# Six-axis arm with pellet extruder for large-format printing

## Who needs it and why
Workshops that print moulds, furniture and display pieces a metre or more in size. Filament is slow and dear at that scale. They want an industrial arm that arrives with a pellet extruder on its flange.

## Goals
- Reach 1,803 mm from the waist axis to the wrist centre
- 20 kg at the tool flange, including the extruder and 1 kg of pellets
- At least 2 kg of plastic an hour, melt at up to 240 °C and 250 bar
- Nozzle returns to its place within 0.5 mm
- Waist turns at least 300°

## Limits
- Arm and extruder together at most 300 kg
- Extruder at most 1,200 mm tall, hoses included
- The arm stays up when power fails
- The nozzle survives a 300 N sideways knock against a print
- One technician takes the extruder off in 15 minutes with hand tools
- Leftover pellets can be emptied without dismantling

## Fits to
- Cell floor plate: four M16 bolts from below, on a 280 mm circle
- Tool flange to ISO 9409-1-50-4-M6, as other tools in the cell use it
- Pellet conveyor with two hoses of 32 mm bore
- Separate cabinet with servo drives (200 V), 230 V and 24 V; its plugs must not be interchangeable

## Environment
Indoors, with plastic dust, in daily shifts.

## Business
- 60 a year, built to order
- Production cost at most 45,000 euros
- The maker is a machine builder with its own machine shop. No single tool may cost over 10,000 euros, and it can't cut hypoid gears.

# The design

## What 20 kg at full reach asks

The head's weight is 20 × 9.81 = 196 N. The worst case for the shoulder is the arm stretched out level. I estimate the links at 42 kg (upper arm), 34 kg (elbow) and 20 kg (forearm and wrist), with centres 0.4, 0.85 and 1.45 m from the shoulder; the head sits at 1.87 m. That gives 9.81 × (16.8 + 28.9 + 29 + 37.4) = 1,100 N m. The elbow sees about 9.81 × (20 × 1.08 + 20 × 0.66 + 34 × 0.06) = 361 N m.

The reach comes from a shoulder 150 mm ahead of the waist, a 790 mm upper arm, and a forearm of 850 mm set 150 mm off the elbow axis: 150 + 790 + √(850² + 150²) = 1,803 mm.

## Hanging the extruder beside the flange

An extruder in line with the flange is slim, but its centre of mass would lie about 0.45 m from the bend axis: 196 × 0.45 = 88 N m, too much for a small wrist. I hang the screw plumb, 112 mm in front of the flange. The lever is then 100 + 112 = 212 mm and the load 42 N m.

The motor's top is already 973 mm above the nozzle tip. A 368 mm control box on top would make 1,341 mm, over the limit. So the control box and the pellet receiver stand on either side of the gearbox, and the hose arch sets the height of 1,080 mm.

## Three main joints with a hole through the middle

A solid reducer with the motor in line is simpler, but then the cables must loop outside a waist that turns 340°. I use hollow cycloidal reducers, with the motor beside the axis and a spur pair between. Cables run through a steel tube of 44 mm bore, on whose outside the grease seal runs.

At waist and shoulder, 28:100 teeth and 36.75:1 give 131:1. The 12 N m motor could give 12 × 131 × 0.8 = 1,260 N m; the reducer limits this to 1,170 against the 1,100 needed. At the elbow, 4.8 × 124 × 0.8 gives about 475 N m against 361.

The spur pair comes before the reducer, so its play is divided. Two teeth thinned by 0.08 mm each give 0.16 / 75 / 36.75 × 2,015 = 0.12 mm at the nozzle from the waist's pair.

## A wrist without hypoid gears

Hypoid pairs make a slim wrist, but the maker can't cut them. A motor in line ahead of the bend axis would push the flange out by its 124 mm: 196 × 0.336 = 66 N m, above the 63 N m of the bend reducer. A larger one would bear it, but the longer lever would also load the shoulder with 196 × 0.124 = 24 N m more. So the bend and flange motors sit in the forearm and drive by toothed belts. A cross shaft and two bought mitre gears take the last drive round the corner.

All three wrist axes end in sealed strain wave reducers with crossed roller bearings. Roll gives 75 N m and bend 63 N m, against 42. The flange axis gives 25 N m, which holds 20 kg up to 127 mm off its axis. Motor and boxes above the axis therefore balance the barrel below it.

No cable passes through the small flange reducer. Two plugged cables go round the wrist outside, in a bow and a coil. To keep the tall head off the arm, the controller must hold the bend axis within 80° either way while it is on.

## Iron below, aluminium above

The shoulder has 6% to spare, so upper arm, elbow and wrist housing are aluminium A356; iron weighs 2.7 times as much. Base and turret don't load the shoulder, so they are cheaper cast iron.

The upper arm milled from solid would start as an 88 kg billet, most of it chips. Die casting needs a tool far over the limit. Sand casting suits 60 a year and is chosen with the cost aim in mind. It asks for 1.5° of draft, thick walls, and openings that hold and clear the core: the arm has two hub openings and two 44 mm holes. At its 160 mm waist the 17 mm walls see about 12 MPa even at the shoulder's peak of 2,940 N m, so strength doesn't set them.

The two large covers are vacuum-formed ABS. The rear cover and the pellet funnel are printed, with no tool at all. The thin lids and the boxes are laser-cut sheet, and shafts and sleeves are turned from bar.

## Melting 2 kg an hour

A 20 mm screw with 19 diameters of flight and a 1.6 mm channel at its tip moves about 0.7 cm³ a turn: 0.7 × 100 × 60 = 4,200 cm³ an hour at 100 rpm, or about 4 kg. A 25 mm screw would raise the thrust from 7.9 to 12.3 kN for output that nobody asked for.

The thrust, 25 MPa × 314 mm², goes from the screw's shoulder through the coupling into a ball thrust bearing, so the gearbox sees only torque. An 800 W servo and a 10:1 planetary gearbox give 4 × 10 × 0.9 = 36 N m. A plug bursts at 300 bar.

The barrel is nitriding steel, hardened against wear and honed from end to end. At its thread relief, 24.6 mm outside, 250 bar gives a hoop stress of about 124 MPa. Three 300 W band heaters and one of 100 W melt the plastic. Six grooves and a fan keep heat from the feed throat.

## Keeping the head under 20 kg

Receiver and control box are 1.2 mm aluminium. The heat shield is 0.8 mm stainless sheet, folded to an octagon. I estimate 18.7 kg for the head, and 1 kg of pellets brings it to 19.7 kg.

An adapter stays on the ISO flange. The head hangs on it by a spigot, a dowel and four M6 screws from behind. A 40 mm drain pipe with a valve empties the receiver.

## Plugs, assembly and service

Four sockets on the base have different shell sizes, so no plug fits a wrong one; none of them carries both mains and low voltage.

The turret is built with both its reducers and motors, then bolted to the base. The upper arm follows, then the elbow from the bench, then forearm and wrist. The harness is drawn in before the covers close. The head is built and wired separately and goes on last. Slotted motor plates tighten the two forearm belts behind one cover.

## Check against the brief

- **Reach 1,803 mm:** met.
- **20 kg at the flange:** not shown. Elbow and wrist hold it by calculation, but the shoulder's 6% rests on estimated masses. The links must be weighed, and the shoulder's drive enlarged if they ask for more than 1,170 N m; fast moves are to be tested. The head's 19.7 kg is an estimate with almost nothing to spare; to be weighed.
- **2 kg an hour:** about 4 kg calculated; to be tested.
- **240 °C and 250 bar:** the barrel's 124 MPa is low for a steel that yields at some 800 MPa cold and still over 500 at 240 °C; heating to be tested. At full pressure the thrust bearing lasts (20 / 7.9)³ = 16 million turns, or 2,700 h at 100 rpm, so it is a wear part.
- **Nozzle within 0.5 mm:** to be tested.
- **Waist 300°:** met, 340°.
- **300 kg:** about 270 kg estimated; to be weighed.
- **1,200 mm tall:** met, 1,080 mm.
- **Stays up without power:** met by calculation. The shoulder's brake holds 20 × 131 = 2,620 N m, the elbow's 8 × 124 = 990, and the wrist's at least 2 × 50 = 100. The wrist brakes act through belts, and if one tears, the head can swing down. Before release, the arm needs a stand that carries the head whenever anyone reaches under it or undoes its four screws. Its form has to be worked out: it must keep 19.7 kg upright at a height of 1,080 mm, bear on the head's frame and not on the thin, hot shield, leave the nozzle free, and let the head slide 21 - 12 = 9 mm forward off the dowel.
- **300 N knock:** missed. The barrel holds, with about 146 MPa at the feed port, but the flange drive reaches its 56 N m peak at 56 / 0.613 = 91 N. Collision detection must stop the arm, but it acts only after the touch. Before release, the flange, bend and roll drives must be sized anew for 300 × 0.613 = 184 N m on top of the head's own load; larger reducers weigh more, and the shoulder has only 6% to spare, so its drive must be sized with them. The model still has the present flange, bend, roll and shoulder drives, and it lacks the stand.
- **Extruder off in 15 minutes:** missed, since one technician can't safely take the head off until the stand is worked out. The work is then four screws, two plugs and two hoses, after the stand is put under the head; to be tested, with the stand's placing counted in.
- **Emptying:** met. The receiver empties through the drain valve, and the screw runs out what is left in the chute below.
- **Floor bolts, flange, hoses, plugs:** met, with four M16 threads on a 280 mm circle, four M6 on 50 mm, 32 mm hose spigots and four shell sizes. A tool that brings its own pin needs the flange's long dowel pulled out first.
- **45,000 euros and the tool limit:** not costed. Sand castings, formed and printed covers, and bought reducers and mitre gears are meant to serve them; parts and tools must be priced before release.
- **Plastic dust, daily shifts:** not shown. The reducers are sealed, but the control box has open vents and the fan no filter. Both need protection from dust, and the life of reducers, belts and moving cables has to be worked out.

Two more weak spots remain. The tall head has much inertia, so the controller must ramp the wrist gently. The hard stops have no buffers and need replacing after a runaway at full speed; the elbow's is part of the upper arm's casting. This stays open: the stops need buffers sized for the arm's energy at full speed, which the model doesn't have yet.

design.py (build123d, millimetres) builds the pieces and their assembly, and ends with product, the parts list, where each made piece names the folder of its shop programs. Part 1 of 5:

FILE: design.py
"""Six-axis arm of the 20 kg class, reach 1,803, carrying a single-screw pellet extruder."""

from contextlib import contextmanager
from functools import cache
from math import acos, atan2, cos, degrees, dist, hypot, pi, radians, sin, sqrt, tan
from typing import NamedTuple

from build123d import *


# ---------------------------------------------------------------- skeleton
# Each link's frame has x forward, y to the robot's left and z up.
SHOULDER_X, SHOULDER_Z = 150, 525
UPPER_ARM, ELBOW_OFFSET, FOREARM = 790, 150, 850
FLANGE_X = 100  # wrist centre to tool flange
HEAD_X, HEAD_Z = 112, 35  # flange to screw axis, and flange axis above the shield's top
WAIST, LEAN, DIP = -45, 7, 21
HEAD_YAW = -78
DRAFT = 1.5
SLIP = 0.04  # comes off a shaft or spigot that slides into its seat
CASE_PLAY = 0.15  # the same for the main reducers' cases
CLOSE = 0.02  # the same for the spigots that centre on the wrist's reducers
PRESS, BEARING_FIT, FINE_FIT = 0.05, 0.015, 0.004  # interference of a pressed shaft, of a bearing's k6 or N7 seat, and of a small one's k5 or K6 seat
LEAD_IN = 0.5
DOWEL_SLIP = {4: 4.1, 6: 6.2}  # takes the free end of a dowel that only clocks a piloted joint or places a lid
SMALL_DOWEL_SEAT = 7  # pressed so deep into what a strain wave unit carries, on the bench, so that no press force passes the unit's bearing


class Motor(NamedTuple):
    """AC servo motor: square frame, pilot, bolt circle, shaft and the lengths of its three sections."""
    frame: float
    pilot: float
    pcd: float
    screw: int
    flange: float
    shaft: float
    reach: float
    stator: float
    brake: float
    encoder: float


class Stage(NamedTuple):
    """A main joint: motor, spur pair and hollow cycloidal reducer."""
    name: str
    motor: Motor
    pinion: int
    wheel: int
    ratio: float
    case: float
    case_pcd: float
    case_screw: int
    carrier: float
    carrier_pcd: float
    carrier_screw: int

    @property
    def offset(self):
        return MODULE * (self.pinion + self.wheel) / 2


class Wave(NamedTuple):
    """Sealed strain wave unit with a crossed roller bearing; z = 0 is its output face."""
    od: float
    pcd: float
    body: float
    flange_at: float
    flange: float
    length: float
    output: float
    output_pcd: float
    pilot: float
    bore: float
    generator: float
    screws: int = 8
    case_screw: int = 4
    output_screw: int = 4


class Belt(NamedTuple):
    """Teeth of the motor's pulley and of the driven one, and the belt's length."""
    driver: int
    driven: int
    length: int

    @property
    def centres(self):
        straight, step = self.length - BELT_PITCH * (self.driver + self.driven) / 2, BELT_PITCH * (self.driven - self.driver) / pi
        return (straight + sqrt(straight ** 2 - 2 * step ** 2)) / 4


# ---------------------------------------------------------------- drives
MODULE, BACKLASH, GEAR_WIDTH = 1.5, 0.08, 16
MOTOR_130 = Motor(130, 110, 145, 8, 12, 22, 52, 112, 32, 26)
MOTOR_90 = Motor(90, 80, 100, 6, 10, 16, 52, 104, 32, 26)
MOTOR_60 = Motor(60, 50, 70, 4, 7, 14, 33, 72, 30, 22)
MOTOR_110 = Motor(110, 95, 130, 6, 10, 19, 40, 176, 0, 62)
LARGE = Stage("Large", MOTOR_130, 28, 100, 36.75, 250, 228, 10, 200, 150, 12)
SMALL = Stage("Small", MOTOR_90, 22, 76, 36, 200, 182, 8, 160, 124, 10)
CASE_LENGTH, REDUCER_LENGTH, CARRIER_PILOT, PILOT_DEPTH = 62, 65, 90, 4
GEAR_ROOM, MOTOR_SEAT = 25, 55  # behind the reducer's seat
GREASE_WAY_INSET = 4  # from the carrier's rim
INPUT_D, INPUT_PCD, INPUT_FACE = 84, 69, -4
TUBE_D, TUBE_BORE, TUBE_SEAL = 50, 44, (50, 72, 8)
WAVE_32 = Wave(138, 124, 108, 16, 10, 52, 92, 62, 46, 36, 42, 12, 5, 6)
WAVE_25 = Wave(115, 102, 90, 12, 9, 48, 76, 57, 29, 29, 35)
WAVE_20 = Wave(94, 84, 72, 12, 8, 45, 62, 46, 21, 0, 27)
J4_RATIO, J5_RATIO, J6_RATIO, SCREW_RATIO = 50, 80, 50, 10
BELT_PITCH, BELT_WIDTH = 3, 9
J4_BELT, J5_BELT, J6_BELT = Belt(44, 80, 369), Belt(60, 60, 501), Belt(40, 40, 597)
MOTOR_PLATE, MOTOR_PLATE_SCREWS = (66, 112, 5), (44, 98)
MITRE_TEETH, MITRE_FACE, MITRE_BACK, MITRE_BORE, MITRE_SEAT = 20, 6, 30, 10, 15

# ---------------------------------------------------------------- base
BASE_R, BASE_HEIGHT, BASE_WALL, BASE_DECK, BASE_BACK = 167, 220, 15, 24, -184
BASE_PLAN = [(0, 0, BASE_R), (-162, 70, 30), (-162, -70, 30)]
ANCHOR_PCD, ANCHOR_BOSS = 280, 19  # four M16 from under the floor plate
PANEL_Z, PANEL_SIZE, PANEL_WINDOW = 105, (150, 180), (112, 142)
SIDE_POCKET, SIDE_POCKET_AT, GREASE_AT = (40, 36), (-100, 158), (5, 204)  # azimuth and height
STOP_R, STOP_FOOT, STOP_TOWER, STOP_SCREWS = 140, (24, 72, 20), (24, 59), [(0, -24), (0, 24)]  # J1 meets it at 171 either way

# ---------------------------------------------------------------- turret and its covers
TURRET_UNDER, TURRET_R = 282, 132
J1_SEAT = BASE_HEIGHT + REDUCER_LENGTH
TURRET_TOP = J1_SEAT + MOTOR_SEAT
BARREL_R, BARREL_Y, NECK_Y = 138, 107, 86
GUSSET_Y, GUSSET_Z = -70, 465
TURRET_SIDE = [(SHOULDER_X, SHOULDER_Z, BARREL_R), (10, 590, 26), (-6, 275, 10), (166, 275, 10)]
COVER_WALL, COVER_CREASE, COVER_FACE, COVER_DIMPLE = 2.5, -100, -177, (5, 0.5)
SHOULDER_COVER = [  # outlines at the rim, the crease and the face
    (-1, [(SHOULDER_X, SHOULDER_Z, 141), (-126, 569, 20), (-160, 524, 20), (-160, 362, 20), (200, 354, 12)]),
    (COVER_CREASE, [(SHOULDER_X, SHOULDER_Z, 135), (-118, 560, 20), (-152, 518, 20), (-152, 372, 20), (210, 374, 12)]),
    (COVER_FACE, [(SHOULDER_X, SHOULDER_Z - 18, 108), (-46, 546, 14), (-62, 536, 14), (-62, 408, 14), (198, 404, 12)])]

# ---------------------------------------------------------------- upper arm
ARM_Y, ARM_THICK, ARM_WALL, HUB_WALL = MOTOR_SEAT + REDUCER_LENGTH, 90, 17, 20
HUB_R, HUB_OPENING = (135, 112), (96, 80)  # shoulder end, elbow end
WAIST_Z, WAIST_HALF, WAIST_R = 460, 80, 1200
CORE_HOLES, CORE_HOLE_D = [(-12, 238), (8, 590)], 44
DOG_AT, DOG_SIZE = (-74, 158), (44, 52, 27)
ELBOW_STOP = (-14, 14, 636, 674)  # J3 meets it 3 degrees past either end of its range
EQUIPMENT_PITCH, EQUIPMENT_Z = (112, 180), 500  # four M8, for the brackets of a dress pack
TIE_POSTS_AT = [(45, 155), (12, 680)]  # reached through the hubs

# ---------------------------------------------------------------- elbow
ELBOW_R, TRAY_Y, TRAY_WALL, ELBOW_TOP = 113, 82, 11, 262
GEARBOX_BACK, GEARBOX_FLOOR, LID_X, LID_FACE = 168, 178, 226, 250
LID_OUTLINE = [(-165, 93, 10), (-58, 72, 20), (0, 108, 58), (56, 128, 28), (62, 204, 22), (0, 240, 24), (-48, 244, 17), (-162, 190, 10)]
LID_SCREWS = [(-161, 183), (-108, 216), (-47, 248), (20, 248), (72, 201), (71, 122), (13, 64), (-61, 64), (-116, 80), (-163, 96)]
ELBOW_SIDE = [(0, 0, ELBOW_R), (GEARBOX_BACK, 78, 14), (GEARBOX_BACK, ELBOW_TOP - 14, 14), (-45, ELBOW_TOP - 68, 68)]
ELBOW_COVER = [
    (-1, [(-45, ELBOW_TOP - 68, 69), (-90, -24, 24), (-48, -66, 20), (112, -66, 14), (166, 100, 14), (166, ELBOW_TOP - 13, 14)]),
    (-138, [(-37, ELBOW_TOP - 68, 61), (-78, -14, 20), (-36, -56, 18), (108, -62, 10), (163, 100, 10), (163, ELBOW_TOP - 17, 10)]),
    (COVER_FACE, [(-22, ELBOW_TOP - 68, 58), (-64, 26, 16), (-26, 6, 16), (131, 8, 8), (162, 100, 8), (162, ELBOW_TOP - 18, 8)])]
J4_MOTOR_ANGLE, J4_PAD_X, J4_BELT_X, BELT_ROOM_X, HARNESS_WAY = 157, 166, 187, 197, 60
ROLL_X = LID_X + WAVE_32.flange + WAVE_32.flange_at
SERVICE_AT, SERVICE_SIZE = (85, 38), (130, 60)

# ---------------------------------------------------------------- forearm and wrist
TUBE_FROM, TUBE_TO, FOREARM_D, COLLAR_D, COLLAR_TO = 254, 425, 104, 110, 290
SPINDLE_D, SPINDLE_END, RADIAL_SCREWS_X, ROOT_PCD, ROOT_PILOT, FOREARM_BORE = 80, 300, 272, 60, 46, 40
CHEEK_OUT, CHEEK_IN, CHEEK_R, FREE_SIDE = -98, -50, 68, 52
FLARE_X, ROOM_FROM, ROOM_TO, STEP_X, BELT_COVER_Y = 545, 572, 728, 736, -140
J5_MOTOR_X, J6_MOTOR_X = FOREARM - J5_BELT.centres, FOREARM - J6_BELT.centres
J5_BELT_Y, J6_BELT_Y = -112, -128
ACCESS_AT, ACCESS_SIZE = (640, -42), (176, 96)
WRIST_R, WRIST_FOOT, WRIST_CAP, WRIST_BORE = 47, -48, 45, 68
FLANGE_D, FLANGE_THICK, FLANGE_PCD, FLANGE_PILOT = 63, 14, 50, 31.5  # ISO 9409-1-50-4-M6
J6_SEAT = FLANGE_X - FLANGE_THICK - WAVE_20.flange_at - WAVE_20.flange

# ---------------------------------------------------------------- head; z = 0 is the top of the shield
SHIELD_FLATS, SHIELD_FACE, SHIELD_STRAIGHT, SHIELD_SHEET = 140, 70, 450, 0.8
SHIELD_TIP = [(8, 82), (32, 34)]  # fold and length of each step of the tip
CHEVRON_TOP, CHEVRON_PITCH, CHEVRON_HALF, CHEVRON_DROP, CHEVRON_SLOT, CHEVRONS = -64, 26.5, 29, 32, 5, 17
BACK_X, FRONT_X = -90, 70
PLATE_TOP, SKIRT, HOUSING_END = 10, 18, -92
GEARBOX_D, GEARBOX_PCD, GEARBOX_TOP = 108, 122, 157
SCREW_D, SCREW_LEAD, FLIGHT_WIDTH, SCREW_PLAY = 20, 20, 2.5, 0.12
FLIGHT_FROM, FLIGHT_TO = -140, -518
SCREW_ROOT = [(12, -118), (12, -280), (16.8, -420), (16.8, -540)]  # feed, compression and metering zones
BARREL_D, BARREL_FLANGE, BARREL_PCD, BARREL_END, PORT_Z = 30, 74, 63, -535, -150
ADAPTER_D, ADAPTER_END, NOZZLE_TIP, NOZZLE_BORE = 35, -566, -578, 4
HEATERS_Z, HEATER_WIDTH, NOZZLE_HEATER_Z, NOZZLE_HEATER_WIDTH = (-282, -378, -474), 80, -529, 20
THROAT_Y, THROAT_Z, DRAIN_AT, DRAIN_D, PIPE_WALL = -56, -110, (-80, -134), 40, 1.5
RECEIVER_Y, RECEIVER_Z, WINDOWS_Z = (-128, -80), (-30, 345), (255, 132, 12)
BOX_Y, BOX_HEIGHT, BOX_SHEET, CONTROLLER_Z = (72, 182), 368, 1.2, 295
FAN_Z, FAN_SIZE, FAN_PITCH, FAN_PLATE = -214, 80, 71.5, 5
HOSE_BORE, HOSE_D, HOSE_RIB, HOSE_BEND, SHELF_Z = 32, 39, 0.8, 70, 280
HOSES = [((40, -104), (-122, -55), 412), ((-25, -104), (-122, 125), 376)]  # on the receiver, on the shelf, where the arch begins

PITCH = {2.5: 0.45, 3: 0.5, 4: 0.7, 5: 0.8, 6: 1, 8: 1.25, 10: 1.5, 12: 1.75, 16: 2}
CLEAR = {3: 3.4, 4: 4.5, 5: 5.5, 6: 6.6, 8: 9, 10: 11, 12: 13.5}
CLINCH_HOLE = {3: 4.2, 4: 5.4, 5: 6.4}
KEYS = {14: (5, 3), 16: (5, 3), 19: (6, 3.5), 20: (6, 3.5), 22: (6, 3.5)}  # DIN 6885: width and depth in the shaft
UP = (Align.CENTER, Align.CENTER, Align.MIN)


# ================================================================ drawing aids
def level(z, x=0, y=0, way=1):
    """A level plane that looks up, or down with way = -1."""
    return Plane((x, y, z), (1, 0, 0), (0, 0, way))


def side(y, x=0, z=0, way=-1):
    """A plane across y that looks to the right and is drawn on in (x, z); way = 1 looks left, in (x, -z)."""
    return Plane((x, y, z), (1, 0, 0), (0, way, 0))


def front(x, y=0, z=0, way=1):
    """A plane across x that looks forward and is drawn on in (y, z); way = -1 looks back, in (y, -z)."""
    return Plane((x, y, z), (0, 1, 0), (way, 0, 0))


def radial(r, angle, z=0, rise=0):
    """A plane that looks away from the z axis, tipped up by rise."""
    (c, s), out = polar(1, angle), cos(radians(rise))
    return Plane((r * c, r * s, z), (-s, c, 0), (c * out, s * out, sin(radians(rise))))


def within(outer, inner):
    """A plane that is given in the coordinates of another."""
    return Plane(outer.location * inner.location)


def polar(r, angle, centre=(0, 0)):
    return centre[0] + r * cos(radians(angle)), centre[1] + r * sin(radians(angle))


def ring(pcd, count, start=0, centre=(0, 0)):
    return [polar(pcd / 2, start + 360 * k / count, centre) for k in range(count)]


def corners(width, height, centre=(0, 0)):
    return [(centre[0] + i * width / 2, centre[1] + j * height / 2) for i, j in ((1, 1), (-1, 1), (-1, -1), (1, -1))]


def outline(discs, plane=Plane.XY, grow=0):
    """The face inside a string laid anticlockwise round discs (x, y, r); a negative r is a hollow."""
    discs = [(x, y, r + grow) for x, y, r in discs]
    pairs = list(zip(discs, discs[1:] + discs[:1]))
    normals = [degrees(atan2(b[1] - a[1], b[0] - a[0]) - acos((a[2] - b[2]) / dist(a[:2], b[:2]))) for a, b in pairs]
    with BuildSketch(plane) as sketch:
        with BuildLine():
            for k, (a, b) in enumerate(pairs):
                sweep_angle = (normals[k] - normals[k - 1]) % 360 - 360 * (a[2] < 0)
                ThreePointArc(*(polar(a[2], normals[k - 1] + sweep_angle * f, a) for f in (0, 0.5, 1)))
                Line(polar(a[2], normals[k], a), polar(b[2], normals[k], b))
        make_face()
    return sketch.sketch


def patch(x0, x1, y0, y1, r=0, plane=Plane.XY):
    """A rectangle between limits, with round corners."""
    with BuildSketch(plane) as sketch:
        with Locations(((x0 + x1) / 2, (y0 + y1) / 2)):
            RectangleRounded(abs(x1 - x0), abs(y1 - y0), r) if r else Rectangle(abs(x1 - x0), abs(y1 - y0))
    return sketch.sketch


def figure(points, plane=Plane.XY, r=0):
    """A polygon, with round corners."""
    turn = sum(a[0] * b[1] - a[1] * b[0] for a, b in zip(points, points[1:] + points[:1]))
    with BuildSketch(plane) as sketch:
        Polygon(*(points if turn > 0 else points[::-1]), align=None)
        if r:
            fillet(sketch.vertices(), r)
    return sketch.sketch


def spin(profile, plane=Plane.XY, mode=Mode.ADD):
    """Revolves a section of (diameter, z) about the plane's normal."""
    section_plane = Plane(plane.origin, plane.x_dir, -plane.y_dir)
    revolve(figure([(d / 2, z) for d, z in profile], section_plane), Axis(plane.origin, plane.z_dir), mode=mode)


def rod(d, z0, z1, plane=Plane.XY, at=((0, 0),), mode=Mode.ADD):
    """Cylinders between two heights over a plane."""
    with Locations(*(plane.location * Pos(x, y, min(z0, z1)) for x, y in at)):
        Cylinder(d / 2, abs(z1 - z0), align=UP, mode=mode)


def bore(d, z0, z1, plane=Plane.XY, at=((0, 0),)):
    rod(d, z0, z1, plane, at, Mode.SUBTRACT)


def lead_in(d, plane, z=0, at=((0, 0),)):
    """The chamfer at the mouth of a seat, z over a plane that looks out of it."""
    for x, y in at:
        spin([(0, 0), (d + 2 * LEAD_IN, 0), (d - 2 * LEAD_IN, -2 * LEAD_IN), (0, -2 * LEAD_IN)], within(plane, level(z, x, y)), Mode.SUBTRACT)


def turned(profile):
    with BuildPart() as part:
        spin(profile)
    return part.part


class Holes(NamedTuple):
    """Like holes in the face that a plane looks out of. kind: drill, ream, tap (through) or blind (tapped)."""
    plane: Plane
    points: list
    d: float
    depth: float
    kind: str = "drill"
    counterbore: tuple = ()

    @property
    def core(self):
        return round(self.d - PITCH[self.d] + 0.01, 1)

    @property
    def core_depth(self):
        return self.depth + 2 * PITCH[self.d]

    def seats(self, lift=0):
        """Where the screws' heads bear."""
        sunk = self.counterbore[1] if self.counterbore else 0
        return [self.plane.location * Pos(x, y, lift - sunk) for x, y in self.points]

    def threads(self):
        return [{"male": False, "d": self.d, "pitch": PITCH[self.d], "from": list(at.position), "to": list((at * Pos(0, 0, -self.depth)).position)} for at in self.seats()]


def drill(*groups):
    for holes in groups:
        bore(holes.d, 0, -holes.depth, holes.plane, holes.points)
        if holes.kind == "blind":
            bore(holes.core, 0, -holes.core_depth, holes.plane, holes.points)
        if holes.counterbore:
            bore(holes.counterbore[0], 0, -holes.counterbore[1], holes.plane, holes.points)


def zero_mark(plane):
    """A drilled dot. The two of a joint stand in line at its zero, for setting the encoders"""
    return Holes(plane.offset(1), [(0, 0)], 3, 2.5)


def flank(teeth):
    """Radius and half thickness, as an angle, up an involute tooth of 20 degrees."""
    pitch_r = MODULE * teeth / 2
    base_r = pitch_r * cos(radians(20))
    involute = lambda r: tan(acos(base_r / r)) - acos(base_r / r)
    low, tip = max(base_r, pitch_r - 1.25 * MODULE), pitch_r + MODULE
    half = (pi * MODULE / 2 - BACKLASH) / (2 * pitch_r) + involute(pitch_r)
    return [(r, degrees(half - involute(r))) for r in (low, (low + tip) / 2, tip)]


def gear_face(teeth, plane=Plane.XY):
    """A spur gear's outline, with a tooth on the x axis."""
    points, step, root = flank(teeth), 360 / teeth, MODULE * (teeth / 2 - 1.25)
    with BuildSketch(plane) as sketch:
        with BuildLine():
            edges = []
            for k in range(teeth):
                rising, falling = ([polar(r, k * step + way * a) for r, a in points] for way in (-1, 1))
                gap = [falling[0], polar(root, k * step + points[0][1]), polar(root, (k + 1) * step - points[0][1]), polar(points[0][0], (k + 1) * step - points[0][1])]
                edges += [Edge.make_three_point_arc(*rising), Edge.make_line(rising[2], falling[2]), Edge.make_three_point_arc(*falling[::-1])]
                edges += [Edge.make_line(a, b) for a, b in zip(gap, gap[1:]) if dist(a, b) > 1e-6]
            add(edges)
        make_face()
    return sketch.sketch


def keyway_top(shaft):
    return shaft / 2 + KEYS[shaft][0] - KEYS[shaft][1] + 0.3


def hub_keyway(shaft, z0, z1):
    extrude(patch(0, keyway_top(shaft), -KEYS[shaft][0] / 2, KEYS[shaft][0] / 2, plane=level(z0)), z1 - z0, mode=Mode.SUBTRACT)


def key_face(shaft, z, length):
    """The floor of a keyseat on the +x side of a shaft."""
    with BuildSketch(front(shaft / 2 - KEYS[shaft][1], z=z)) as sketch:
        SlotOverall(length, KEYS[shaft][0], rotation=90)
    return sketch.sketch


class Sheet:
    """Folded sheet. A panel is (its place in the piece, its place in the blank), and is drawn on as if its bends had no width."""
    K = 0.38

    def __init__(self, thickness):
        self.thickness = self.radius = thickness
        self.base = (Location(), Location())
        self.solids, self.cutters, self.blank, self.openings, self.bends = [], [], [], [], []

    def wall(self, panel, sketch):
        self.solids += [panel[0] * Solid.extrude(face, (0, 0, self.thickness)) for face in sketch.faces()]
        self.blank += [panel[1] * face for face in sketch.faces()]

    def pierce(self, panel, sketch, also=None):
        """Openings in a panel; they may run on over a slight fold into the panel named by also."""
        for place, _ in filter(None, (panel, also)):
            self.cutters += [place * Pos(0, 0, -0.5) * Solid.extrude(face, (0, 0, self.thickness + 1)) for face in sketch.faces()]
        self.openings += [panel[1] * face for face in sketch.faces()]

    def fold(self, panel, start, end, angle):
        """Bends up what lies to the left of the edge from start to end, and gives the new panel."""
        length, centre = dist(start, end), self.thickness + self.radius
        allowance = radians(angle) * (self.radius + self.K * self.thickness)
        edge = Pos(*start) * Rot(0, 0, degrees(atan2(end[1] - start[1], end[0] - start[0])))
        cut_edge = patch(0, length, 0, self.thickness, plane=Plane.XZ).face()
        self.solids.append(panel[0] * edge * Solid.revolve(cut_edge, angle, Axis((0, 0, centre), (1, 0, 0))))
        self.blank.append(panel[1] * edge * patch(0, length, 0, allowance).face())
        self.bends.append((*((panel[1] * edge * Pos(x, allowance / 2)).position for x in (0, length)), angle))
        swing = Pos(0, 0, centre) * Rot(angle, 0, 0) * Pos(0, 0, -centre)
        return panel[0] * edge * swing * edge.inverse(), panel[1] * edge * Pos(0, allowance) * edge.inverse()

    def folded(self):
        with BuildPart() as part:
            add(self.solids)
            if self.cutters:
                add(self.cutters, mode=Mode.SUBTRACT)
        return part.part


def dots(d, points):
    with BuildSketch() as sketch:
        with Locations(*points):
            Circle(d / 2)
    return sketch.sketch


# ================================================================ seats of the three main joints
# A joint's plane lies on the reducer's seat, looks at its output and has the motor on its x axis.
J1_PLANE = Plane((0, 0, J1_SEAT), (-1, 0, 0), (0, 0, -1))
J2_PLANE = Plane((SHOULDER_X, MOTOR_SEAT, SHOULDER_Z), (-1, 0, 0), (0, 1, 0))
J3_PLANE = Plane((0, MOTOR_SEAT, 0), (0, 0, 1), (0, 1, 0))


def joint_bores(stage):
    """Diameter, offset and depth of the gear room, the pinion's room, the seal's seat and the tube's passage."""
    wheel, pinion = (MODULE * (teeth + 2) + 4 for teeth in (stage.wheel, stage.pinion))
    return [(wheel, 0, GEAR_ROOM), (pinion, stage.offset, MOTOR_SEAT), (TUBE_SEAL[1], 0, GEAR_ROOM + TUBE_SEAL[2]), (TUBE_D + 3, 0, MOTOR_SEAT)]


def motor_pad(stage, plane):
    return within(plane, level(-MOTOR_SEAT, stage.offset, way=-1))


def case_threads(stage, plane):
    return Holes(plane, ring(stage.case_pcd, 12, 15), stage.case_screw, 22, "blind")


def case_dowel(stage, plane):
    return Holes(plane, [(0, stage.case_pcd / 2)], DOWEL_SLIP[6], 11)


def motor_threads(stage, plane):
    return Holes(motor_pad(stage, plane), ring(stage.motor.pcd, 4, 45), stage.motor.screw, 17, "blind")


def carrier_holes(stage, plane, depth):
    return Holes(plane, ring(stage.carrier_pcd, 8, 22.5), CLEAR[stage.carrier_screw], depth)


def carrier_dowel(stage, plane, d=DOWEL_SLIP[6], depth=11):
    return Holes(plane, [(0, -stage.carrier_pcd / 2)], d, depth)


def grease_port(plane, depth):
    """Into a gear room; a set screw with sealant shuts it."""
    return [Holes(plane, [(0, 0)], 6, 11, "blind"), Holes(plane, [(0, 0)], 4, depth)]


def joint_seat(stage, plane, recess):
    bore(stage.case, 0, recess, plane)
    for d, offset, depth in joint_bores(stage):
        bore(d, 0, -depth, plane, [(offset, 0)])
    bore(stage.motor.pilot, 0, -PILOT_DEPTH, motor_pad(stage, plane))
    lead_in(stage.case, plane, recess)
    lead_in(stage.motor.pilot, motor_pad(stage, plane))
    drill(case_threads(stage, plane), case_dowel(stage, plane), motor_threads(stage, plane))


# ================================================================ base
PANEL_PLANE = front(BASE_BACK, z=PANEL_Z, way=-1)
POCKET_PLANE = radial(BASE_R - 13, *SIDE_POCKET_AT)
GREASE_PLANE = radial(BASE_R - 9, *GREASE_AT)
SCREW_SEAT = LARGE.carrier_pcd + 30  # turned under the deck, for the screw heads
BASE_HOLES = {
    "carrier": carrier_holes(LARGE, level(BASE_HEIGHT), BASE_DECK),
    "carrier dowel": carrier_dowel(LARGE, level(BASE_HEIGHT).rotated((0, 0, 180))),
    "rim": Holes(level(BASE_HEIGHT), ring(284, 12, 0), 8, 16, "blind"),  # for further stops; four take the eyebolts by which the robot is hoisted
    "stop": Holes(level(BASE_HEIGHT, -STOP_R), STOP_SCREWS, 10, 17, "blind"),
    "tie post": Holes(level(BASE_HEIGHT), [(-72, 0)], 8, BASE_DECK, "ream"),
    "grease way": Holes(level(BASE_HEIGHT), [polar(LARGE.carrier / 2 - GREASE_WAY_INSET, GREASE_AT[0])], 5, 16),
    "anchors": Holes(level(0, way=-1), ring(ANCHOR_PCD, 4, 45), 16, 28, "blind"),
    "floor dowels": Holes(level(0, way=-1), ring(2 * BASE_R - BASE_WALL - 2, 2, 90), 8, 14, "ream"),
    "panel": Holes(PANEL_PLANE, corners(PANEL_SIZE[0] - 20, PANEL_SIZE[1] - 20), 5, 8, "blind"),
    "grease plug": Holes(GREASE_PLANE, [(0, 0)], 8, 12, "blind"),
    "grease": Holes(GREASE_PLANE, [(0, 0)], 6, 66),
}


@cache
def base_body():
    with BuildPart() as body:
        extrude(outline(BASE_PLAN), BASE_HEIGHT, taper=DRAFT)
    return body.part


@cache
def base_room():
    """The hollow under the deck, less the four columns that take the anchor bolts."""
    with BuildPart() as room:
        extrude(outline(BASE_PLAN, grow=-BASE_WALL - 2), BASE_HEIGHT - BASE_DECK - 3, taper=DRAFT)
        fillet(room.faces().sort_by(Axis.Z)[-1].edges(), 6)
        for inner, outer in zip(ring(ANCHOR_PCD, 4, 45), ring(2 * BASE_R, 4, 45)):
            extrude(outline([(*inner, ANCHOR_BOSS), (*outer, ANCHOR_BOSS)]), BASE_HEIGHT, taper=-DRAFT, mode=Mode.SUBTRACT)
    return room.part


def side_pockets():
    return [patch(x - SIDE_POCKET[0] / 2, x + SIDE_POCKET[0] / 2, -SIDE_POCKET[1] / 2, SIDE_POCKET[1] / 2, 5.5, POCKET_PLANE) for x in (-26, 26)]


def grease_flat():
    return patch(-26, 26, -36, 30, 5.5, GREASE_PLANE)


def panel_flat():
    return patch(-110, 110, PANEL_Z - BASE_HEIGHT - 12, PANEL_SIZE[1] / 2 + 5, 9.5, PANEL_PLANE)


def panel_window():
    return patch(-PANEL_WINDOW[0] / 2, PANEL_WINDOW[0] / 2, -PANEL_WINDOW[1] / 2, PANEL_WINDOW[1] / 2, 12, PANEL_PLANE)


def make_base():
    body, room = base_body(), base_room()
    with BuildPart() as base:
        add(body)
        add(room, mode=Mode.SUBTRACT)
        extrude(panel_window(), -30, mode=Mode.SUBTRACT)
        for pocket in (*side_pockets(), grease_flat(), panel_flat()):
            extrude(pocket, 15, mode=Mode.SUBTRACT)
        bore(CARRIER_PILOT, 0, BASE_HEIGHT)
        lead_in(CARRIER_PILOT, level(BASE_HEIGHT))
        bore(SCREW_SEAT, 0, BASE_HEIGHT - BASE_DECK)
        drill(*BASE_HOLES.values())
    return base.part


STOP_HOLES = [Holes(level(STOP_FOOT[2]), STOP_SCREWS, CLEAR[10], STOP_FOOT[2]), zero_mark(front(-STOP_FOOT[0] / 2, z=STOP_TOWER[1] - 5, way=-1))]


def make_waist_stop():
    """The head of a screw under the turret strikes the tower."""
    with BuildPart() as stop:
        Box(*STOP_FOOT, align=UP)
        Box(STOP_FOOT[0], *STOP_TOWER, align=UP)
        drill(*STOP_HOLES)
    return stop.part


# ================================================================ turret and covers
def cover_body(rows, inside=False):
    """A faceted cover's outside or inside, with a rounded edge to its face."""
    (rim_y, rim), (crease_y, crease), (face_y, face) = rows
    near_face = lambda rise: [tuple(b + (a - b) * rise / (crease_y - face_y) for a, b in zip(*pair)) for pair in zip(crease, face)]
    steps = [(rim_y, rim, 0, 1, 0.4), (crease_y, crease, 0, 1, 0.5), (face_y + 6, near_face(6), 0, 1, 0.5), (face_y + 1.5, near_face(1.5), 1.5, 0.8, 0.8), (face_y, face, 6, 0.2, 1)]
    wall = COVER_WALL * inside
    with BuildPart() as body:
        loft([outline(discs, side(y + wall * deep), -edge - wall * across) for y, discs, edge, across, deep in steps], ruled=True)
    return body.part


@cache
def shoulder_room():
    return cover_body(SHOULDER_COVER, inside=True)


@cache
def elbow_room():
    return cover_body(ELBOW_COVER, inside=True)


def rim_plane(rows, angle):
    """The outside of a cover's rounded corner, 13 from the rim, where an edge screw sits."""
    (y0, (rim, *_)), (y1, (crease, *_)) = rows[:2]
    a, b = (Vector(x, y, z) for y, (x, z) in ((y0, polar(rim[2], angle, rim)), (y1, polar(crease[2], angle, crease))))
    along, around = (b - a).normalized(), Vector(-sin(radians(angle)), 0, cos(radians(angle)))
    return Plane(a + along * 13, around, around.cross(along))


def lug(plane, room):
    """A lug that stands out from the parting, under a cover's edge screw."""
    inward = Vector(plane.z_dir.X, 0, plane.z_dir.Z).normalized()
    middle = plane.origin - inward * 9
    with BuildPart() as part:
        extrude(patch(-11, 11, -13, 13, 5, Plane((middle.X, 0, middle.Z), inward, (0, -1, 0))), 25, taper=3)
        add(room, mode=Mode.INTERSECT)
    return part.part


def lug_threads(planes):
    return [Holes(plane.offset(-COVER_WALL + 0.3), [(0, 0)], 5, 11, "blind") for plane in planes]


SHOULDER_LUGS = [rim_plane(SHOULDER_COVER, angle) for angle in (-10, 95)]
ELBOW_LUGS = [rim_plane(ELBOW_COVER, angle) for angle in (135,)]
SEAM_PLANE = Plane((0, 0, GUSSET_Z), (1, 0, 0), (0, GUSSET_Z - TURRET_TOP, GUSSET_Y))  # the cover's slanted edge
FLOOR_RIDGE = TURRET_TOP + 4  # the floor falls away from the parting
STOP_PAD = [(194, 350), (228, 332), (244, 362), (210, 380)]
REAR_STOP = Plane(Pos(SHOULDER_X, 0, SHOULDER_Z) * Rot(0, -103, 0) * side(NECK_Y - 4, DOG_AT[0] - DOG_SIZE[0] / 2).location)  # the dog's flank when J2 stands at -103
OUTLET_PLANE = radial(TURRET_R, 243, J1_SEAT + 18)
TURRET_HOLES = {
    "rear cover": Holes(side(NECK_Y, way=1), [(2, -365), (0, -590)], 5, 10, "blind"),
    "tie post": Holes(side(0), [(42, 420), (162, 418)], 8, 20, "ream"),
    "striker": Holes(level(TURRET_UNDER, STOP_R, way=-1), [(0, 0)], 12, 28, "blind"),
    "outlet plug": Holes(OUTLET_PLANE, [(0, 0)], 8, 12, "blind"),
    "outlet": Holes(OUTLET_PLANE, [(0, 0)], 6, 56),
    "J1 zero": zero_mark(front(-166, z=TURRET_UNDER + 6, way=-1)),
    "J2 zero": zero_mark(front(SHOULDER_X + 3 - BARREL_R, BARREL_Y - 6, SHOULDER_Z, -1)),
}
TURRET_PORTS = grease_port(side(0, SHOULDER_X, SHOULDER_Z + 60), 33)


def rear_stop(grow=0):
    return patch(-26 - grow, grow, 70, DOG_AT[1] + grow, 4, REAR_STOP)


@cache
def turret_niche():
    """Lets the harness out of the waist's tube, and lightens the wall."""
    with BuildPart() as niche:
        extrude(patch(-60, 70, 380, 578, 10, side(26)), -34)
        bore(2 * BARREL_R, 0, 80, side(0, SHOULDER_X, SHOULDER_Z, 1))
        extrude(outline([(-22, 346, 12), (162, 346, 12), (176, 380, 12), (-22, 380, 12)], side(0)), -60, taper=DRAFT)
        extrude(patch(-34, 168, 334, 392, 12, side(0)), 48)
    return niche.part


@cache
def turret_body():
    lugs = [lug(plane, shoulder_room()) for plane in SHOULDER_LUGS]
    with BuildPart() as flanks:  # the front and the back of the floor fall away from the parting
        extrude(outline(TURRET_SIDE, side(0)), TURRET_R + 2, both=True, taper=DRAFT)
        extrude(patch(-166, 150, 260, FLOOR_RIDGE + 20, 6, side(0)), TURRET_R + 2, both=True, taper=DRAFT)
    with BuildPart() as body:
        with BuildSketch(level(TURRET_UNDER)):
            add(outline([(0, 0, TURRET_R), (-146, 46, 24), (-146, -46, 24)]))
            add(patch(0, 300, GUSSET_Y, NECK_Y))
        extrude(amount=FLOOR_RIDGE - TURRET_UNDER)
        for way in (1, -1):
            split(bisect_by=Plane((0, 0, FLOOR_RIDGE), z_dir=(0, way * tan(radians(DRAFT)), -1)))
        loft([figure([(185, TURRET_TOP - 5), (300, TURRET_TOP - 5), (300, GUSSET_Z), (240, GUSSET_Z)], side(0)),
              figure([(190, TURRET_TOP - 5), (300, TURRET_TOP - 5), (300, TURRET_TOP), (192, TURRET_TOP)], side(GUSSET_Y))])
        add(flanks.part, mode=Mode.INTERSECT)
        extrude(outline(TURRET_SIDE, side(0)), -NECK_Y, taper=DRAFT)
        spin([(0, 0), (2 * BARREL_R - 1, 0), (2 * BARREL_R - 6, BARREL_Y), (0, BARREL_Y)], side(0, SHOULDER_X, SHOULDER_Z, 1))
        extrude(figure(STOP_PAD, side(0), 6), -BARREL_Y, taper=DRAFT)
        extrude(rear_stop(), NECK_Y - BARREL_Y - 3, taper=DRAFT)
        add(lugs)
        split(bisect_by=level(TURRET_UNDER))
    return body.part


def waist_motor_flat():
    return patch(-200, MOTOR_130.frame / 2 + 1 - LARGE.offset, -140, 140, plane=level(TURRET_TOP))


def make_turret():
    body, niche = turret_body(), turret_niche()
    with BuildPart() as turret:
        add(body)
        add(niche, mode=Mode.SUBTRACT)
        extrude(waist_motor_flat(), 10, mode=Mode.SUBTRACT)
        joint_seat(LARGE, J1_PLANE, J1_SEAT - TURRET_UNDER)
        joint_seat(LARGE, J2_PLANE, BARREL_Y - MOTOR_SEAT)
        drill(*TURRET_HOLES.values(), *lug_threads(SHOULDER_LUGS), *TURRET_PORTS)
    return turret.part


COVER_CUT_X, SEAM_GAP = -164, 3  # the underside is open from here forward, for the waist motor
REAR_LUG = Plane((-179, -14, 440), (0, 0, 1), (-99, -8, 0))
TRIM_PLANE = SEAM_PLANE.offset(-SEAM_GAP)
SHOULDER_COVER_HOLES = [*(Holes(plane.offset(1), [(0, 0)], 6, 5) for plane in (*SHOULDER_LUGS, REAR_LUG)), Holes(side(COVER_FACE), [(87, 500)], *COVER_DIMPLE)]


def make_shoulder_cover():
    body, room = cover_body(SHOULDER_COVER), shoulder_room()
    with BuildPart() as cover:
        add(body)
        add(room, mode=Mode.SUBTRACT)
        extrude(patch(COVER_CUT_X, 320, -200, 200, plane=TRIM_PLANE), 100, mode=Mode.SUBTRACT)
        drill(*SHOULDER_COVER_HOLES)
    return cover.part


def make_rear_cover():
    """Closes the left half of the waist motor."""
    discs = [(10, 598, 20), *SHOULDER_COVER[0][1][1:4], (10, 362, 20)]
    tab = lug(REAR_LUG, shoulder_room())
    with BuildPart() as cover:
        extrude(outline(discs, side(0)), -NECK_Y - 3, taper=DRAFT)
        chamfer(cover.faces().sort_by(Axis.Y)[-1].edges(), 2)
        extrude(outline(discs, side(0), -3), -NECK_Y, taper=DRAFT, mode=Mode.SUBTRACT)
        extrude(figure([(COVER_CUT_X, 300), (60, 300), (60, 700), (-18, 700), (-18, 380), (COVER_CUT_X, 380)], side(0)), -NECK_Y, mode=Mode.SUBTRACT)
        bore(2 * BARREL_R, 0, BARREL_Y, side(0, SHOULDER_X, SHOULDER_Z, 1))
        extrude(rear_stop(1), -10, mode=Mode.SUBTRACT)
        extrude(figure([(-178, 0), (-164, 0), (-177, 30)], level(REAR_LUG.origin.Z)), 13, both=True)
        add(tab)
        extrude(patch(COVER_CUT_X, -140, 400, 480, plane=side(1)), 30, mode=Mode.SUBTRACT)  # clears the motor
        bore(CLEAR[5], 0, 3, TURRET_HOLES["rear cover"].plane, TURRET_HOLES["rear cover"].points)
        bore(3.9, 0, -20, REAR_LUG)
    return cover.part


# ================================================================ upper arm
ARM_MID, ARM_OUT = ARM_Y + ARM_THICK / 2, ARM_Y + ARM_THICK
HUBS = [(LARGE, 0, HUB_OPENING[0]), (SMALL, UPPER_ARM, HUB_OPENING[1])]
GATE_FLAT = 1.5 - HUB_R[0]  # where the gate is milled off
OUTLET_DEPTH = 13  # of the grease outlets, behind the reducers' seats
DOG_SCREWS = [(0, -13), (0, 13)]
DOG_PAD = (DOG_AT[0] - 24, DOG_AT[0] + 24, DOG_AT[1] - 28, DOG_AT[1] + 28)
ARM_HOLES = {
    **{f"{stage.name} carrier": carrier_holes(stage, side(ARM_Y, z=z), HUB_WALL) for stage, z, _ in HUBS},
    "dog": Holes(side(ARM_Y, *DOG_AT), DOG_SCREWS, 8, 12, "blind"),
    **{f"{stage.name} dowel": carrier_dowel(stage, side(ARM_Y, z=z)) for stage, z, _ in HUBS},
    "lower post": Holes(side(ARM_Y + 3), TIE_POSTS_AT[:1], 8, 21, "ream", (16, 5)),
    "upper post": Holes(side(ARM_OUT - 3, *TIE_POSTS_AT[1], 1), [(0, 0)], 8, 21, "ream"),
    "equipment": Holes(side(ARM_Y + 3), corners(*EQUIPMENT_PITCH, (0, EQUIPMENT_Z)), 8, 11, "blind"),
    "earth": Holes(side(ARM_Y + HUB_WALL, 58, way=1), [(0, 0)], 4, 8, "blind"),
    "J2 zero": zero_mark(front(0.9 - HUB_R[0], ARM_Y + 13, way=-1)),
    "J3 zero": zero_mark(front(0.9 - HUB_R[1], ARM_Y + 13, UPPER_ARM, -1)),
    **{f"{stage.name} lid": Holes(side(ARM_OUT, z=z, way=1), ring(2 * r + 16, 6), 5, 9, "blind") for stage, z, r in HUBS},
}


def hub_outlet(stage, z, rim):
    """Leads the carrier's grease way out at the back of a hub, so that air and old grease can leave."""
    seat, r, angle = side(ARM_Y, z=z), stage.carrier / 2 - GREASE_WAY_INSET, 180 + GREASE_AT[0]
    return [*grease_port(within(seat, radial(rim - 0.5, angle, -OUTLET_DEPTH)), rim - r - 1), Holes(seat, [polar(r, angle)], 5, OUTLET_DEPTH + 3)]


ARM_OUTLETS = [hub_outlet(stage, z, rim) for (stage, z, _), rim in zip(HUBS, HUB_R)]


def arm_outline(plane, grow=0):
    hollow = WAIST_HALF + WAIST_R
    return outline([(0, 0, HUB_R[0]), (hollow, WAIST_Z, -WAIST_R), (0, UPPER_ARM, HUB_R[1]), (-hollow, WAIST_Z, -WAIST_R)], plane, grow)


@cache
def arm_body():
    with BuildPart() as body:
        extrude(arm_outline(side(ARM_MID)), ARM_THICK / 2 - 3, both=True, taper=DRAFT)
        ends = body.faces().sort_by(Axis.Y)
        fillet(ends[0].edges() + ends[-1].edges(), 6)
        for stage, z, r in HUBS:
            half = ARM_THICK / 2
            spin([(0, -half), (stage.carrier + 6, -half), (stage.carrier + 16, 5 - half), (2 * r + 42, half - 5), (2 * r + 32, half), (0, half)], side(ARM_MID, z=z, way=1))
        extrude(patch(*DOG_PAD, 5, side(ARM_Y + 12)), 12, taper=5)
        extrude(patch(*ELBOW_STOP, 3, side(ARM_Y + 4)), DOG_SIZE[2] + 4, taper=DRAFT)
    return body.part


@cache
def arm_room():
    with BuildPart() as room:
        extrude(arm_outline(side(ARM_MID), -ARM_WALL), ARM_THICK / 2 - 3 - ARM_WALL, both=True, taper=DRAFT)
        ends = room.faces().sort_by(Axis.Y)
        fillet(ends[0].edges() + ends[-1].edges(), 6)
        for stage, z, r in HUBS:
            spin([(0, 0), (2 * r + 30, 0), (2 * r + 6, HUB_WALL + 3), (0, HUB_WALL + 3)], side(ARM_Y, z=z, way=1), Mode.SUBTRACT)
            spin([(0, 0), (2 * r + 2, 0), (2 * r - 2, 70), (0, 70)], side(ARM_MID, z=z, way=1))
        for x, z in CORE_HOLES:
            spin([(0, 0), (CORE_HOLE_D - 3, 0), (CORE_HOLE_D - 7, 70), (0, 70)], side(ARM_MID, x, z))
    return room.part


def make_upper_arm():
    body, room = arm_body(), arm_room()
    with BuildPart() as arm:
        add(body)
        add(room, mode=Mode.SUBTRACT)
        split(bisect_by=level(GATE_FLAT))
        bore(CORE_HOLE_D, 0, -30, side(ARM_Y), CORE_HOLES)
        for stage, z, _ in HUBS:
            bore(CARRIER_PILOT, 0, -30, side(ARM_Y, z=z))
            lead_in(CARRIER_PILOT, side(ARM_Y, z=z))
            bore(stage.carrier_pcd + 26, -HUB_WALL, -30, side(ARM_Y, z=z))  # seat of the screw heads
        drill(*ARM_HOLES.values())
        for outlet in ARM_OUTLETS:
            drill(*outlet)
    return arm.part


def hub_lid(opening):
    with BuildPart() as lid:
        rod(2 * opening + 30, 0, 2)
        bore(CLEAR[5], 0, 2, at=ring(2 * opening + 16, 6))
    return lid.part


def make_shoulder_lid():
    return hub_lid(HUB_OPENING[0])


def make_elbow_lid():
    return hub_lid(HUB_OPENING[1])


DOG_HOLES = Holes(level(DOG_SIZE[2]), DOG_SCREWS, CLEAR[8], DOG_SIZE[2], counterbore=(15, 12))


def dog_outline():
    return patch(-DOG_SIZE[0] / 2, DOG_SIZE[0] / 2, -DOG_SIZE[1] / 2, DOG_SIZE[1] / 2, 12)


def make_stop_dog():
    with BuildPart() as dog:
        extrude(dog_outline(), DOG_SIZE[2])
        drill(DOG_HOLES)
    return dog.part


# ================================================================ elbow
J4_CENTRE = (0, ELBOW_OFFSET)
J4_MOTOR_AT = polar(J4_BELT.centres, J4_MOTOR_ANGLE, J4_CENTRE)
J4_PAD = Plane(front(J4_PAD_X, *J4_MOTOR_AT, -1).location * Rot(0, 0, -J4_MOTOR_ANGLE))  # the motor plate slides along its x
PULLEY_WAY = 56
ELBOW_STRIKER = [polar(r, angle) for r, angle in ((104, -2), (127, -2), (135, 25), (104, 25))]  # meets the upper arm's stop
LID_DOWELS = [(-166, 140), (50, 228)]
RETAINER_PCD = 124
SERVICE_PLANE = level(ELBOW_TOP - 3, *SERVICE_AT)
SERVICE_SCREWS = corners(SERVICE_SIZE[0] - 14, SERVICE_SIZE[1] - 14)
COVER_SCREW_AT = (136, 122)
ELBOW_HOLES = {
    "lid": Holes(front(LID_X), LID_SCREWS, 6, 14, "blind"),
    "dowels": Holes(front(LID_X), LID_DOWELS, 6, 11, "ream"),
    "reducer": Holes(front(LID_X), ring(WAVE_32.pcd, WAVE_32.screws, 15, J4_CENTRE), WAVE_32.case_screw, 12, "blind"),
    "motor plate": Holes(J4_PAD, corners(*MOTOR_PLATE_SCREWS), 4, 9, "blind"),
    "motor screws' tips": Holes(J4_PAD, ring(MOTOR_60.pcd, 4, 45), 9, 4),
    "bracket": Holes(front(GEARBOX_BACK, -150, COVER_SCREW_AT[1], -1), [(0, -8), (0, 8)], 5, GEARBOX_FLOOR - GEARBOX_BACK, "tap"),
    "service": Holes(SERVICE_PLANE, SERVICE_SCREWS, 4, 12, "tap"),
    "tie post": Holes(side(0), [(100, 30)], 8, 20, "ream"),
}
ELBOW_PORTS = grease_port(side(0, *polar(44, -107.5)), 33)

@cache
def elbow_tray():
    """The hollow behind the gearbox, where the harness turns into the forearm."""
    with BuildPart() as tray:
        top = ELBOW_TOP - TRAY_WALL
        discs = [(-90, 100, 10), (0, 0, -122), (127, 44, 9), (142, 80, 14), (140, top - 16, 16), (-20, top - 16, 16), (-84, 178, 16)]
        extrude(outline(discs, side(0)), TRAY_WALL - TRAY_Y, taper=DRAFT)
        fillet(tray.faces().sort_by(Axis.Y)[-1].edges(), 5)
    return tray.part


@cache
def belt_room():
    """Cored: the room behind the roll reducer, the hollow beside its boss, and the belt's tunnel between them."""
    floor, depth, d = front(GEARBOX_FLOOR), LID_X + 8 - GEARBOX_FLOOR, WAVE_32.body - 6
    with BuildPart() as room:
        extrude(outline([(-146, 110, 12), (-68, 92, 12), (*J4_CENTRE, -75), (-56, 222, 12), (-140, 178, 12)], floor), depth)
        extrude(outline([(*J4_CENTRE, d / 2 - 2), (*J4_MOTOR_AT, PULLEY_WAY / 2 + 2)], floor), BELT_ROOM_X - GEARBOX_FLOOR)
        rod(d, 0, depth, floor, [J4_CENTRE])
    return room.part


def roll_motor_pad():
    return figure(corners(MOTOR_PLATE[0] - 2, MOTOR_PLATE[1] - 2), J4_PAD, 8)


@cache
def elbow_body():
    lugs = [lug(plane, elbow_room()) for plane in ELBOW_LUGS]
    with BuildPart() as body:
        extrude(outline(ELBOW_SIDE, side(0)), -TRAY_Y, taper=DRAFT)
        fillet(body.faces().sort_by(Axis.Y)[-1].edges(), 6)
        spin([(0, 0), (2 * ELBOW_R - 1, 0), (2 * ELBOW_R - 6, BARREL_Y), (0, BARREL_Y)], side(0, way=1))
        extrude(outline(LID_OUTLINE, front(GEARBOX_BACK)), LID_X - GEARBOX_BACK)
        # the wall that the cover meets, and the dome over the roll motor's pulley
        extrude(patch(GEARBOX_BACK - 10, GEARBOX_BACK + 16, 140, ELBOW_TOP - 3, 6, side(0)), 173, taper=DRAFT)
        extrude(outline([(-108, 192, 52), (-50, 200, 48)], front(GEARBOX_BACK)), 46)
        extrude(patch(100, GEARBOX_BACK, 130, 280, plane=side(0)), 180, mode=Mode.SUBTRACT)
        extrude(roll_motor_pad(), -4)
        extrude(figure(ELBOW_STRIKER, side(TRAY_Y - 10), 3), TRAY_Y - BARREL_Y - 9, taper=DRAFT)
        add(lugs)
        pockets = dots(34, [polar(63, angle) for angle in range(-195, 16, 35)])  # keep the wall behind the reducer even
        extrude(side(0) * pockets, -16, taper=4, mode=Mode.SUBTRACT)
    return body.part


def service_window():
    return patch(-48, 48, -17, 17, 8, SERVICE_PLANE)


def service_flat():
    return patch(-SERVICE_SIZE[0] / 2 - 2, SERVICE_SIZE[0] / 2 + 2, -SERVICE_SIZE[1] / 2 - 2, SERVICE_SIZE[1] / 2 + 2, 8, SERVICE_PLANE)


def make_elbow_housing():
    body, rooms = elbow_body(), [elbow_tray(), belt_room()]
    with BuildPart() as housing:
        add(body)
        add(rooms, mode=Mode.SUBTRACT)
        joint_seat(SMALL, J3_PLANE, BARREL_Y - MOTOR_SEAT)
        bore(WAVE_32.body, ROLL_X - WAVE_32.length - 1, LID_X, front(0), [J4_CENTRE])
        lead_in(WAVE_32.body, front(LID_X, *J4_CENTRE))
        bore(HARNESS_WAY, 150, LID_X, front(0), [J4_CENTRE])
        bore(PULLEY_WAY, 0, -20, J4_PAD)
        extrude(service_flat(), 6, mode=Mode.SUBTRACT)
        extrude(service_window(), -14, mode=Mode.SUBTRACT)
        drill(*ELBOW_HOLES.values(), *lug_threads(ELBOW_LUGS), *ELBOW_PORTS)
    return housing.part


LID_THICK, LID_POCKET = LID_FACE - LID_X, WAVE_32.flange + 6
LID_HOLES = {
    "screws": Holes(level(LID_THICK), LID_SCREWS, CLEAR[6], LID_THICK, counterbore=(11, 5)),
    "retainer": Holes(level(LID_THICK), ring(RETAINER_PCD, 6, 30, J4_CENTRE), 6, LID_THICK - LID_POCKET, "tap"),
    "J4 zero": zero_mark(level(LID_THICK, RETAINER_PCD / 2 + 12, ELBOW_OFFSET)),
    "dowels": Holes(level(0, way=-1), [(x, -y) for x, y in LID_DOWELS], DOWEL_SLIP[6], 11),
}


def make_gearbox_lid():
    with BuildPart() as lid:
        extrude(outline(LID_OUTLINE), LID_THICK)
        bore(WAVE_32.od + 2, 0, LID_POCKET, at=[J4_CENTRE])
        bore(WAVE_32.body + 1, 0, LID_THICK, at=[J4_CENTRE])
        drill(*LID_HOLES.values())
    return lid.part


def make_seal_retainer():
    """Lies over the roll reducer's output seal."""
    with BuildPart() as retainer:
        rod(RETAINER_PCD + 16, 0, 2)
        bore(WAVE_32.output + 2, 0, 2)
        bore(CLEAR[6], 0, 2, at=ring(RETAINER_PCD, 6, 30))
    return retainer.part


ELBOW_COVER_HOLES = [*(Holes(plane.offset(1), [(0, 0)], 6, 5) for plane in (*ELBOW_LUGS, side(COVER_FACE, *COVER_SCREW_AT))), Holes(side(COVER_FACE), [(40, 120)], *COVER_DIMPLE)]


def make_elbow_cover():
    body, room = cover_body(ELBOW_COVER), elbow_room()
    with BuildPart() as cover:
        add(body)
        add(room, mode=Mode.SUBTRACT)
        split(bisect_by=front(GEARBOX_BACK - 2, way=-1))
        drill(*ELBOW_COVER_HOLES)
    return cover.part


# ================================================================ forearm
TUBE_FLANGE = 14
ROOT_DOWEL = [(44, 0)]
FOREARM_TUBE = [(SPINDLE_D + 2, TUBE_FROM), (COLLAR_D - 2, TUBE_FROM), (COLLAR_D, TUBE_FROM + 1), (COLLAR_D, COLLAR_TO), (FOREARM_D, COLLAR_TO + 8),
                (FOREARM_D, TUBE_TO - 0.5), (FOREARM_D - 1, TUBE_TO), (ROOT_PILOT - SLIP, TUBE_TO), (ROOT_PILOT - SLIP, TUBE_TO + 3), (ROOT_PILOT - 1, TUBE_TO + 3.5),
                (FOREARM_BORE, TUBE_TO + 3.5), (FOREARM_BORE, TUBE_TO - TUBE_FLANGE), (76, TUBE_TO - TUBE_FLANGE), (76, SPINDLE_END), (SPINDLE_D, SPINDLE_END), (SPINDLE_D, TUBE_FROM + 1)]
TUBE_MARK = zero_mark(radial(COLLAR_D / 2, 0, TUBE_FROM + 5))
TUBE_HOLES = [Holes(level(TUBE_TO), ring(ROOT_PCD, 8, 22.5), CLEAR[8], TUBE_FLANGE), Holes(level(TUBE_TO), ROOT_DOWEL, DOWEL_SLIP[6], 11),
              *(Holes(radial(COLLAR_D / 2, 30 * k, RADIAL_SCREWS_X), [(0, 0)], CLEAR[5], 16, counterbore=(9.5, 7)) for k in range(12))]


def make_forearm_tube():
    with BuildPart() as tube:
        spin(FOREARM_TUBE)
        drill(*TUBE_HOLES, TUBE_MARK)
    return tube.part


# Sections of the wrist housing: x, belt side, free side, half height, corner radii on the two sides
HOUSING_ROWS = [(TUBE_TO, -52, FREE_SIDE, 52, 50, 50), (FLARE_X, CHEEK_OUT - 4, FREE_SIDE, 62, 12, 42), (590, CHEEK_OUT - 4, FREE_SIDE, CHEEK_R, 4, 38),
                (FOREARM + CHEEK_R + 5, CHEEK_OUT - 4, FREE_SIDE, CHEEK_R, 4, 38)]
ROOM_ROWS = [(TUBE_TO + 24, -52, 44, 46, 38, 40), (FLARE_X, CHEEK_OUT + 10, 44, 54, 8, 34), (590, CHEEK_OUT + 10, 44, 60, 6, 30), (ROOM_TO, CHEEK_OUT + 10, 44, 60, 6, 30)]
BELT_COVER_SCREWS = [(x, way * z) for x, z in ((560, 50), (650, 60.5), (798, 59)) for way in (1, -1)]
ACCESS_SCREWS = [(x * (ACCESS_SIZE[0] / 2 - 7), y * (ACCESS_SIZE[1] / 2 - 7)) for x in (-1, 0, 1) for y in (-1, 1)]
USER_PLANE, USER_SIZE = side(FREE_SIDE - 1, (J5_MOTOR_X + J6_MOTOR_X) / 2, way=1), (68, 66, 4)  # the head plugs in here
ACCESS_PLANE = level(CHEEK_R - 1, *ACCESS_AT)
HOUSING_HOLES = {
    "root": Holes(front(TUBE_TO, way=-1), ring(ROOT_PCD, 8, 22.5), 8, 18, "blind"),
    "dowel": Holes(front(TUBE_TO, way=-1), ROOT_DOWEL, 6, 11, "ream"),
    "motor plates": Holes(side(CHEEK_OUT), [p for x in (J6_MOTOR_X, J5_MOTOR_X) for p in corners(*MOTOR_PLATE_SCREWS, (x, 0))], 4, 13, "tap"),
    "belt cover": Holes(side(CHEEK_OUT), BELT_COVER_SCREWS, 4, 9, "blind"),
    "reducer": Holes(side(WRIST_FOOT - WAVE_25.flange_at, FOREARM), ring(WAVE_25.pcd, 8, 22.5), 4, 10, "tap"),
    "access": Holes(ACCESS_PLANE, ACCESS_SCREWS, 4, 14, "tap"),
    "user plate": Holes(USER_PLANE, corners(52, 40), 4, 9, "tap"),
    "J5 zero": zero_mark(side(CHEEK_IN, FOREARM - WRIST_R - 5, way=1)),
    "tie post": Holes(side(CHEEK_OUT), [(563, 30)], 8, 12, "ream"),
}


def housing_section(x, y0, y1, half, r0, r1):
    """Both flanks lean in from the parting."""
    lean = half * tan(radians(DRAFT))
    with BuildSketch(front(x)) as sketch:
        Polygon((y1, 0), (y1 - lean, half), (y0 + lean, half), (y0, 0), (y0 + lean, -half), (y1 - lean, -half), align=None)
        for y, r in ((y0 + lean, r0), (y1 - lean, r1)):
            fillet([v for v in sketch.vertices() if abs(v.X - y) < 1e-6 and abs(abs(v.Y) - half) < 1e-6], r)
    return sketch.sketch


@cache
def housing_body():
    """With stock on both faces of the cheek."""
    with BuildPart() as body:
        loft([housing_section(*row) for row in HOUSING_ROWS], ruled=True)
        extrude(outline([(FOREARM, 0, CHEEK_R + 0.2), (300, 0, CHEEK_R + 40)], side(0)), 150, both=True, mode=Mode.INTERSECT)
        extrude(figure(corners(*ACCESS_SIZE), ACCESS_PLANE.offset(2), 8), -16, taper=-2)  # pad of the access cover
        for way in (1, -1):  # the wrist swings in this step
            loft([patch(STEP_X + 4 - g, 1000, CHEEK_IN + 4 - g, 100, 14, level(way * z)) for z, g in ((0, 0), (CHEEK_R + 2, 1.8))], mode=Mode.SUBTRACT)
    return body.part


def access_window():
    return patch(14 - ACCESS_SIZE[0] / 2, ACCESS_SIZE[0] / 2 - 14, 14 - ACCESS_SIZE[1] / 2, ACCESS_SIZE[1] / 2 - 14, 12, ACCESS_PLANE)


@cache
def housing_room():
    """The motor room, with its openings to the forearm, the belts and the access cover."""
    with BuildPart() as room:
        loft([housing_section(*row) for row in ROOM_ROWS], ruled=True)
        rod(FOREARM_BORE, TUBE_TO - 30, TUBE_TO + 40, front(0))
        extrude(patch(ROOM_FROM, ROOM_TO - 3, -42, 42, 8, side(CHEEK_OUT + 20)), 50)
        extrude(Pos(0, 0, -20) * access_window(), 45, taper=DRAFT)
    return room.part


def wrist_step():
    return patch(STEP_X, 1000, -100, 100, plane=side(CHEEK_IN, way=1))


def user_window():
    return patch(-18, 18, -29, 29, 10, USER_PLANE)


def make_wrist_housing():
    body, room = housing_body(), housing_room()
    with BuildPart() as housing:
        add(body)
        add(room, mode=Mode.SUBTRACT)
        split(bisect_by=side(CHEEK_OUT, way=1))
        split(bisect_by=level(CHEEK_R - 1, way=-1))
        extrude(wrist_step(), 120, mode=Mode.SUBTRACT)
        extrude(patch(-40, 150, -60, 60, plane=USER_PLANE), 5, mode=Mode.SUBTRACT)
        extrude(user_window(), -14, mode=Mode.SUBTRACT)
        bore(ROOT_PILOT, 0, -PILOT_DEPTH, HOUSING_HOLES["root"].plane)
        lead_in(ROOT_PILOT, HOUSING_HOLES["root"].plane)
        bore(WAVE_25.od + 1, 0, 60, HOUSING_HOLES["reducer"].plane)
        bore(WAVE_25.body, 0, -20, HOUSING_HOLES["reducer"].plane)
        lead_in(WAVE_25.body, HOUSING_HOLES["reducer"].plane)
        drill(*HOUSING_HOLES.values())
    return housing.part


BELT_COVER_ROWS = [(CHEEK_OUT, [(FOREARM, 0, CHEEK_R), (592, 58, 10), (FLARE_X + 4, 48, 10), (FLARE_X + 4, -48, 10), (592, -58, 10)]),
                   (BELT_COVER_Y, [(FOREARM, 0, 44), (618, 32, 12), (596.5, 27, 12), (596.5, -27, 12), (618, -32, 12)])]
BELT_COVER_HOLES = Holes(side(BELT_COVER_Y), BELT_COVER_SCREWS, CLEAR[4], CHEEK_OUT - BELT_COVER_Y, counterbore=(8, 34))
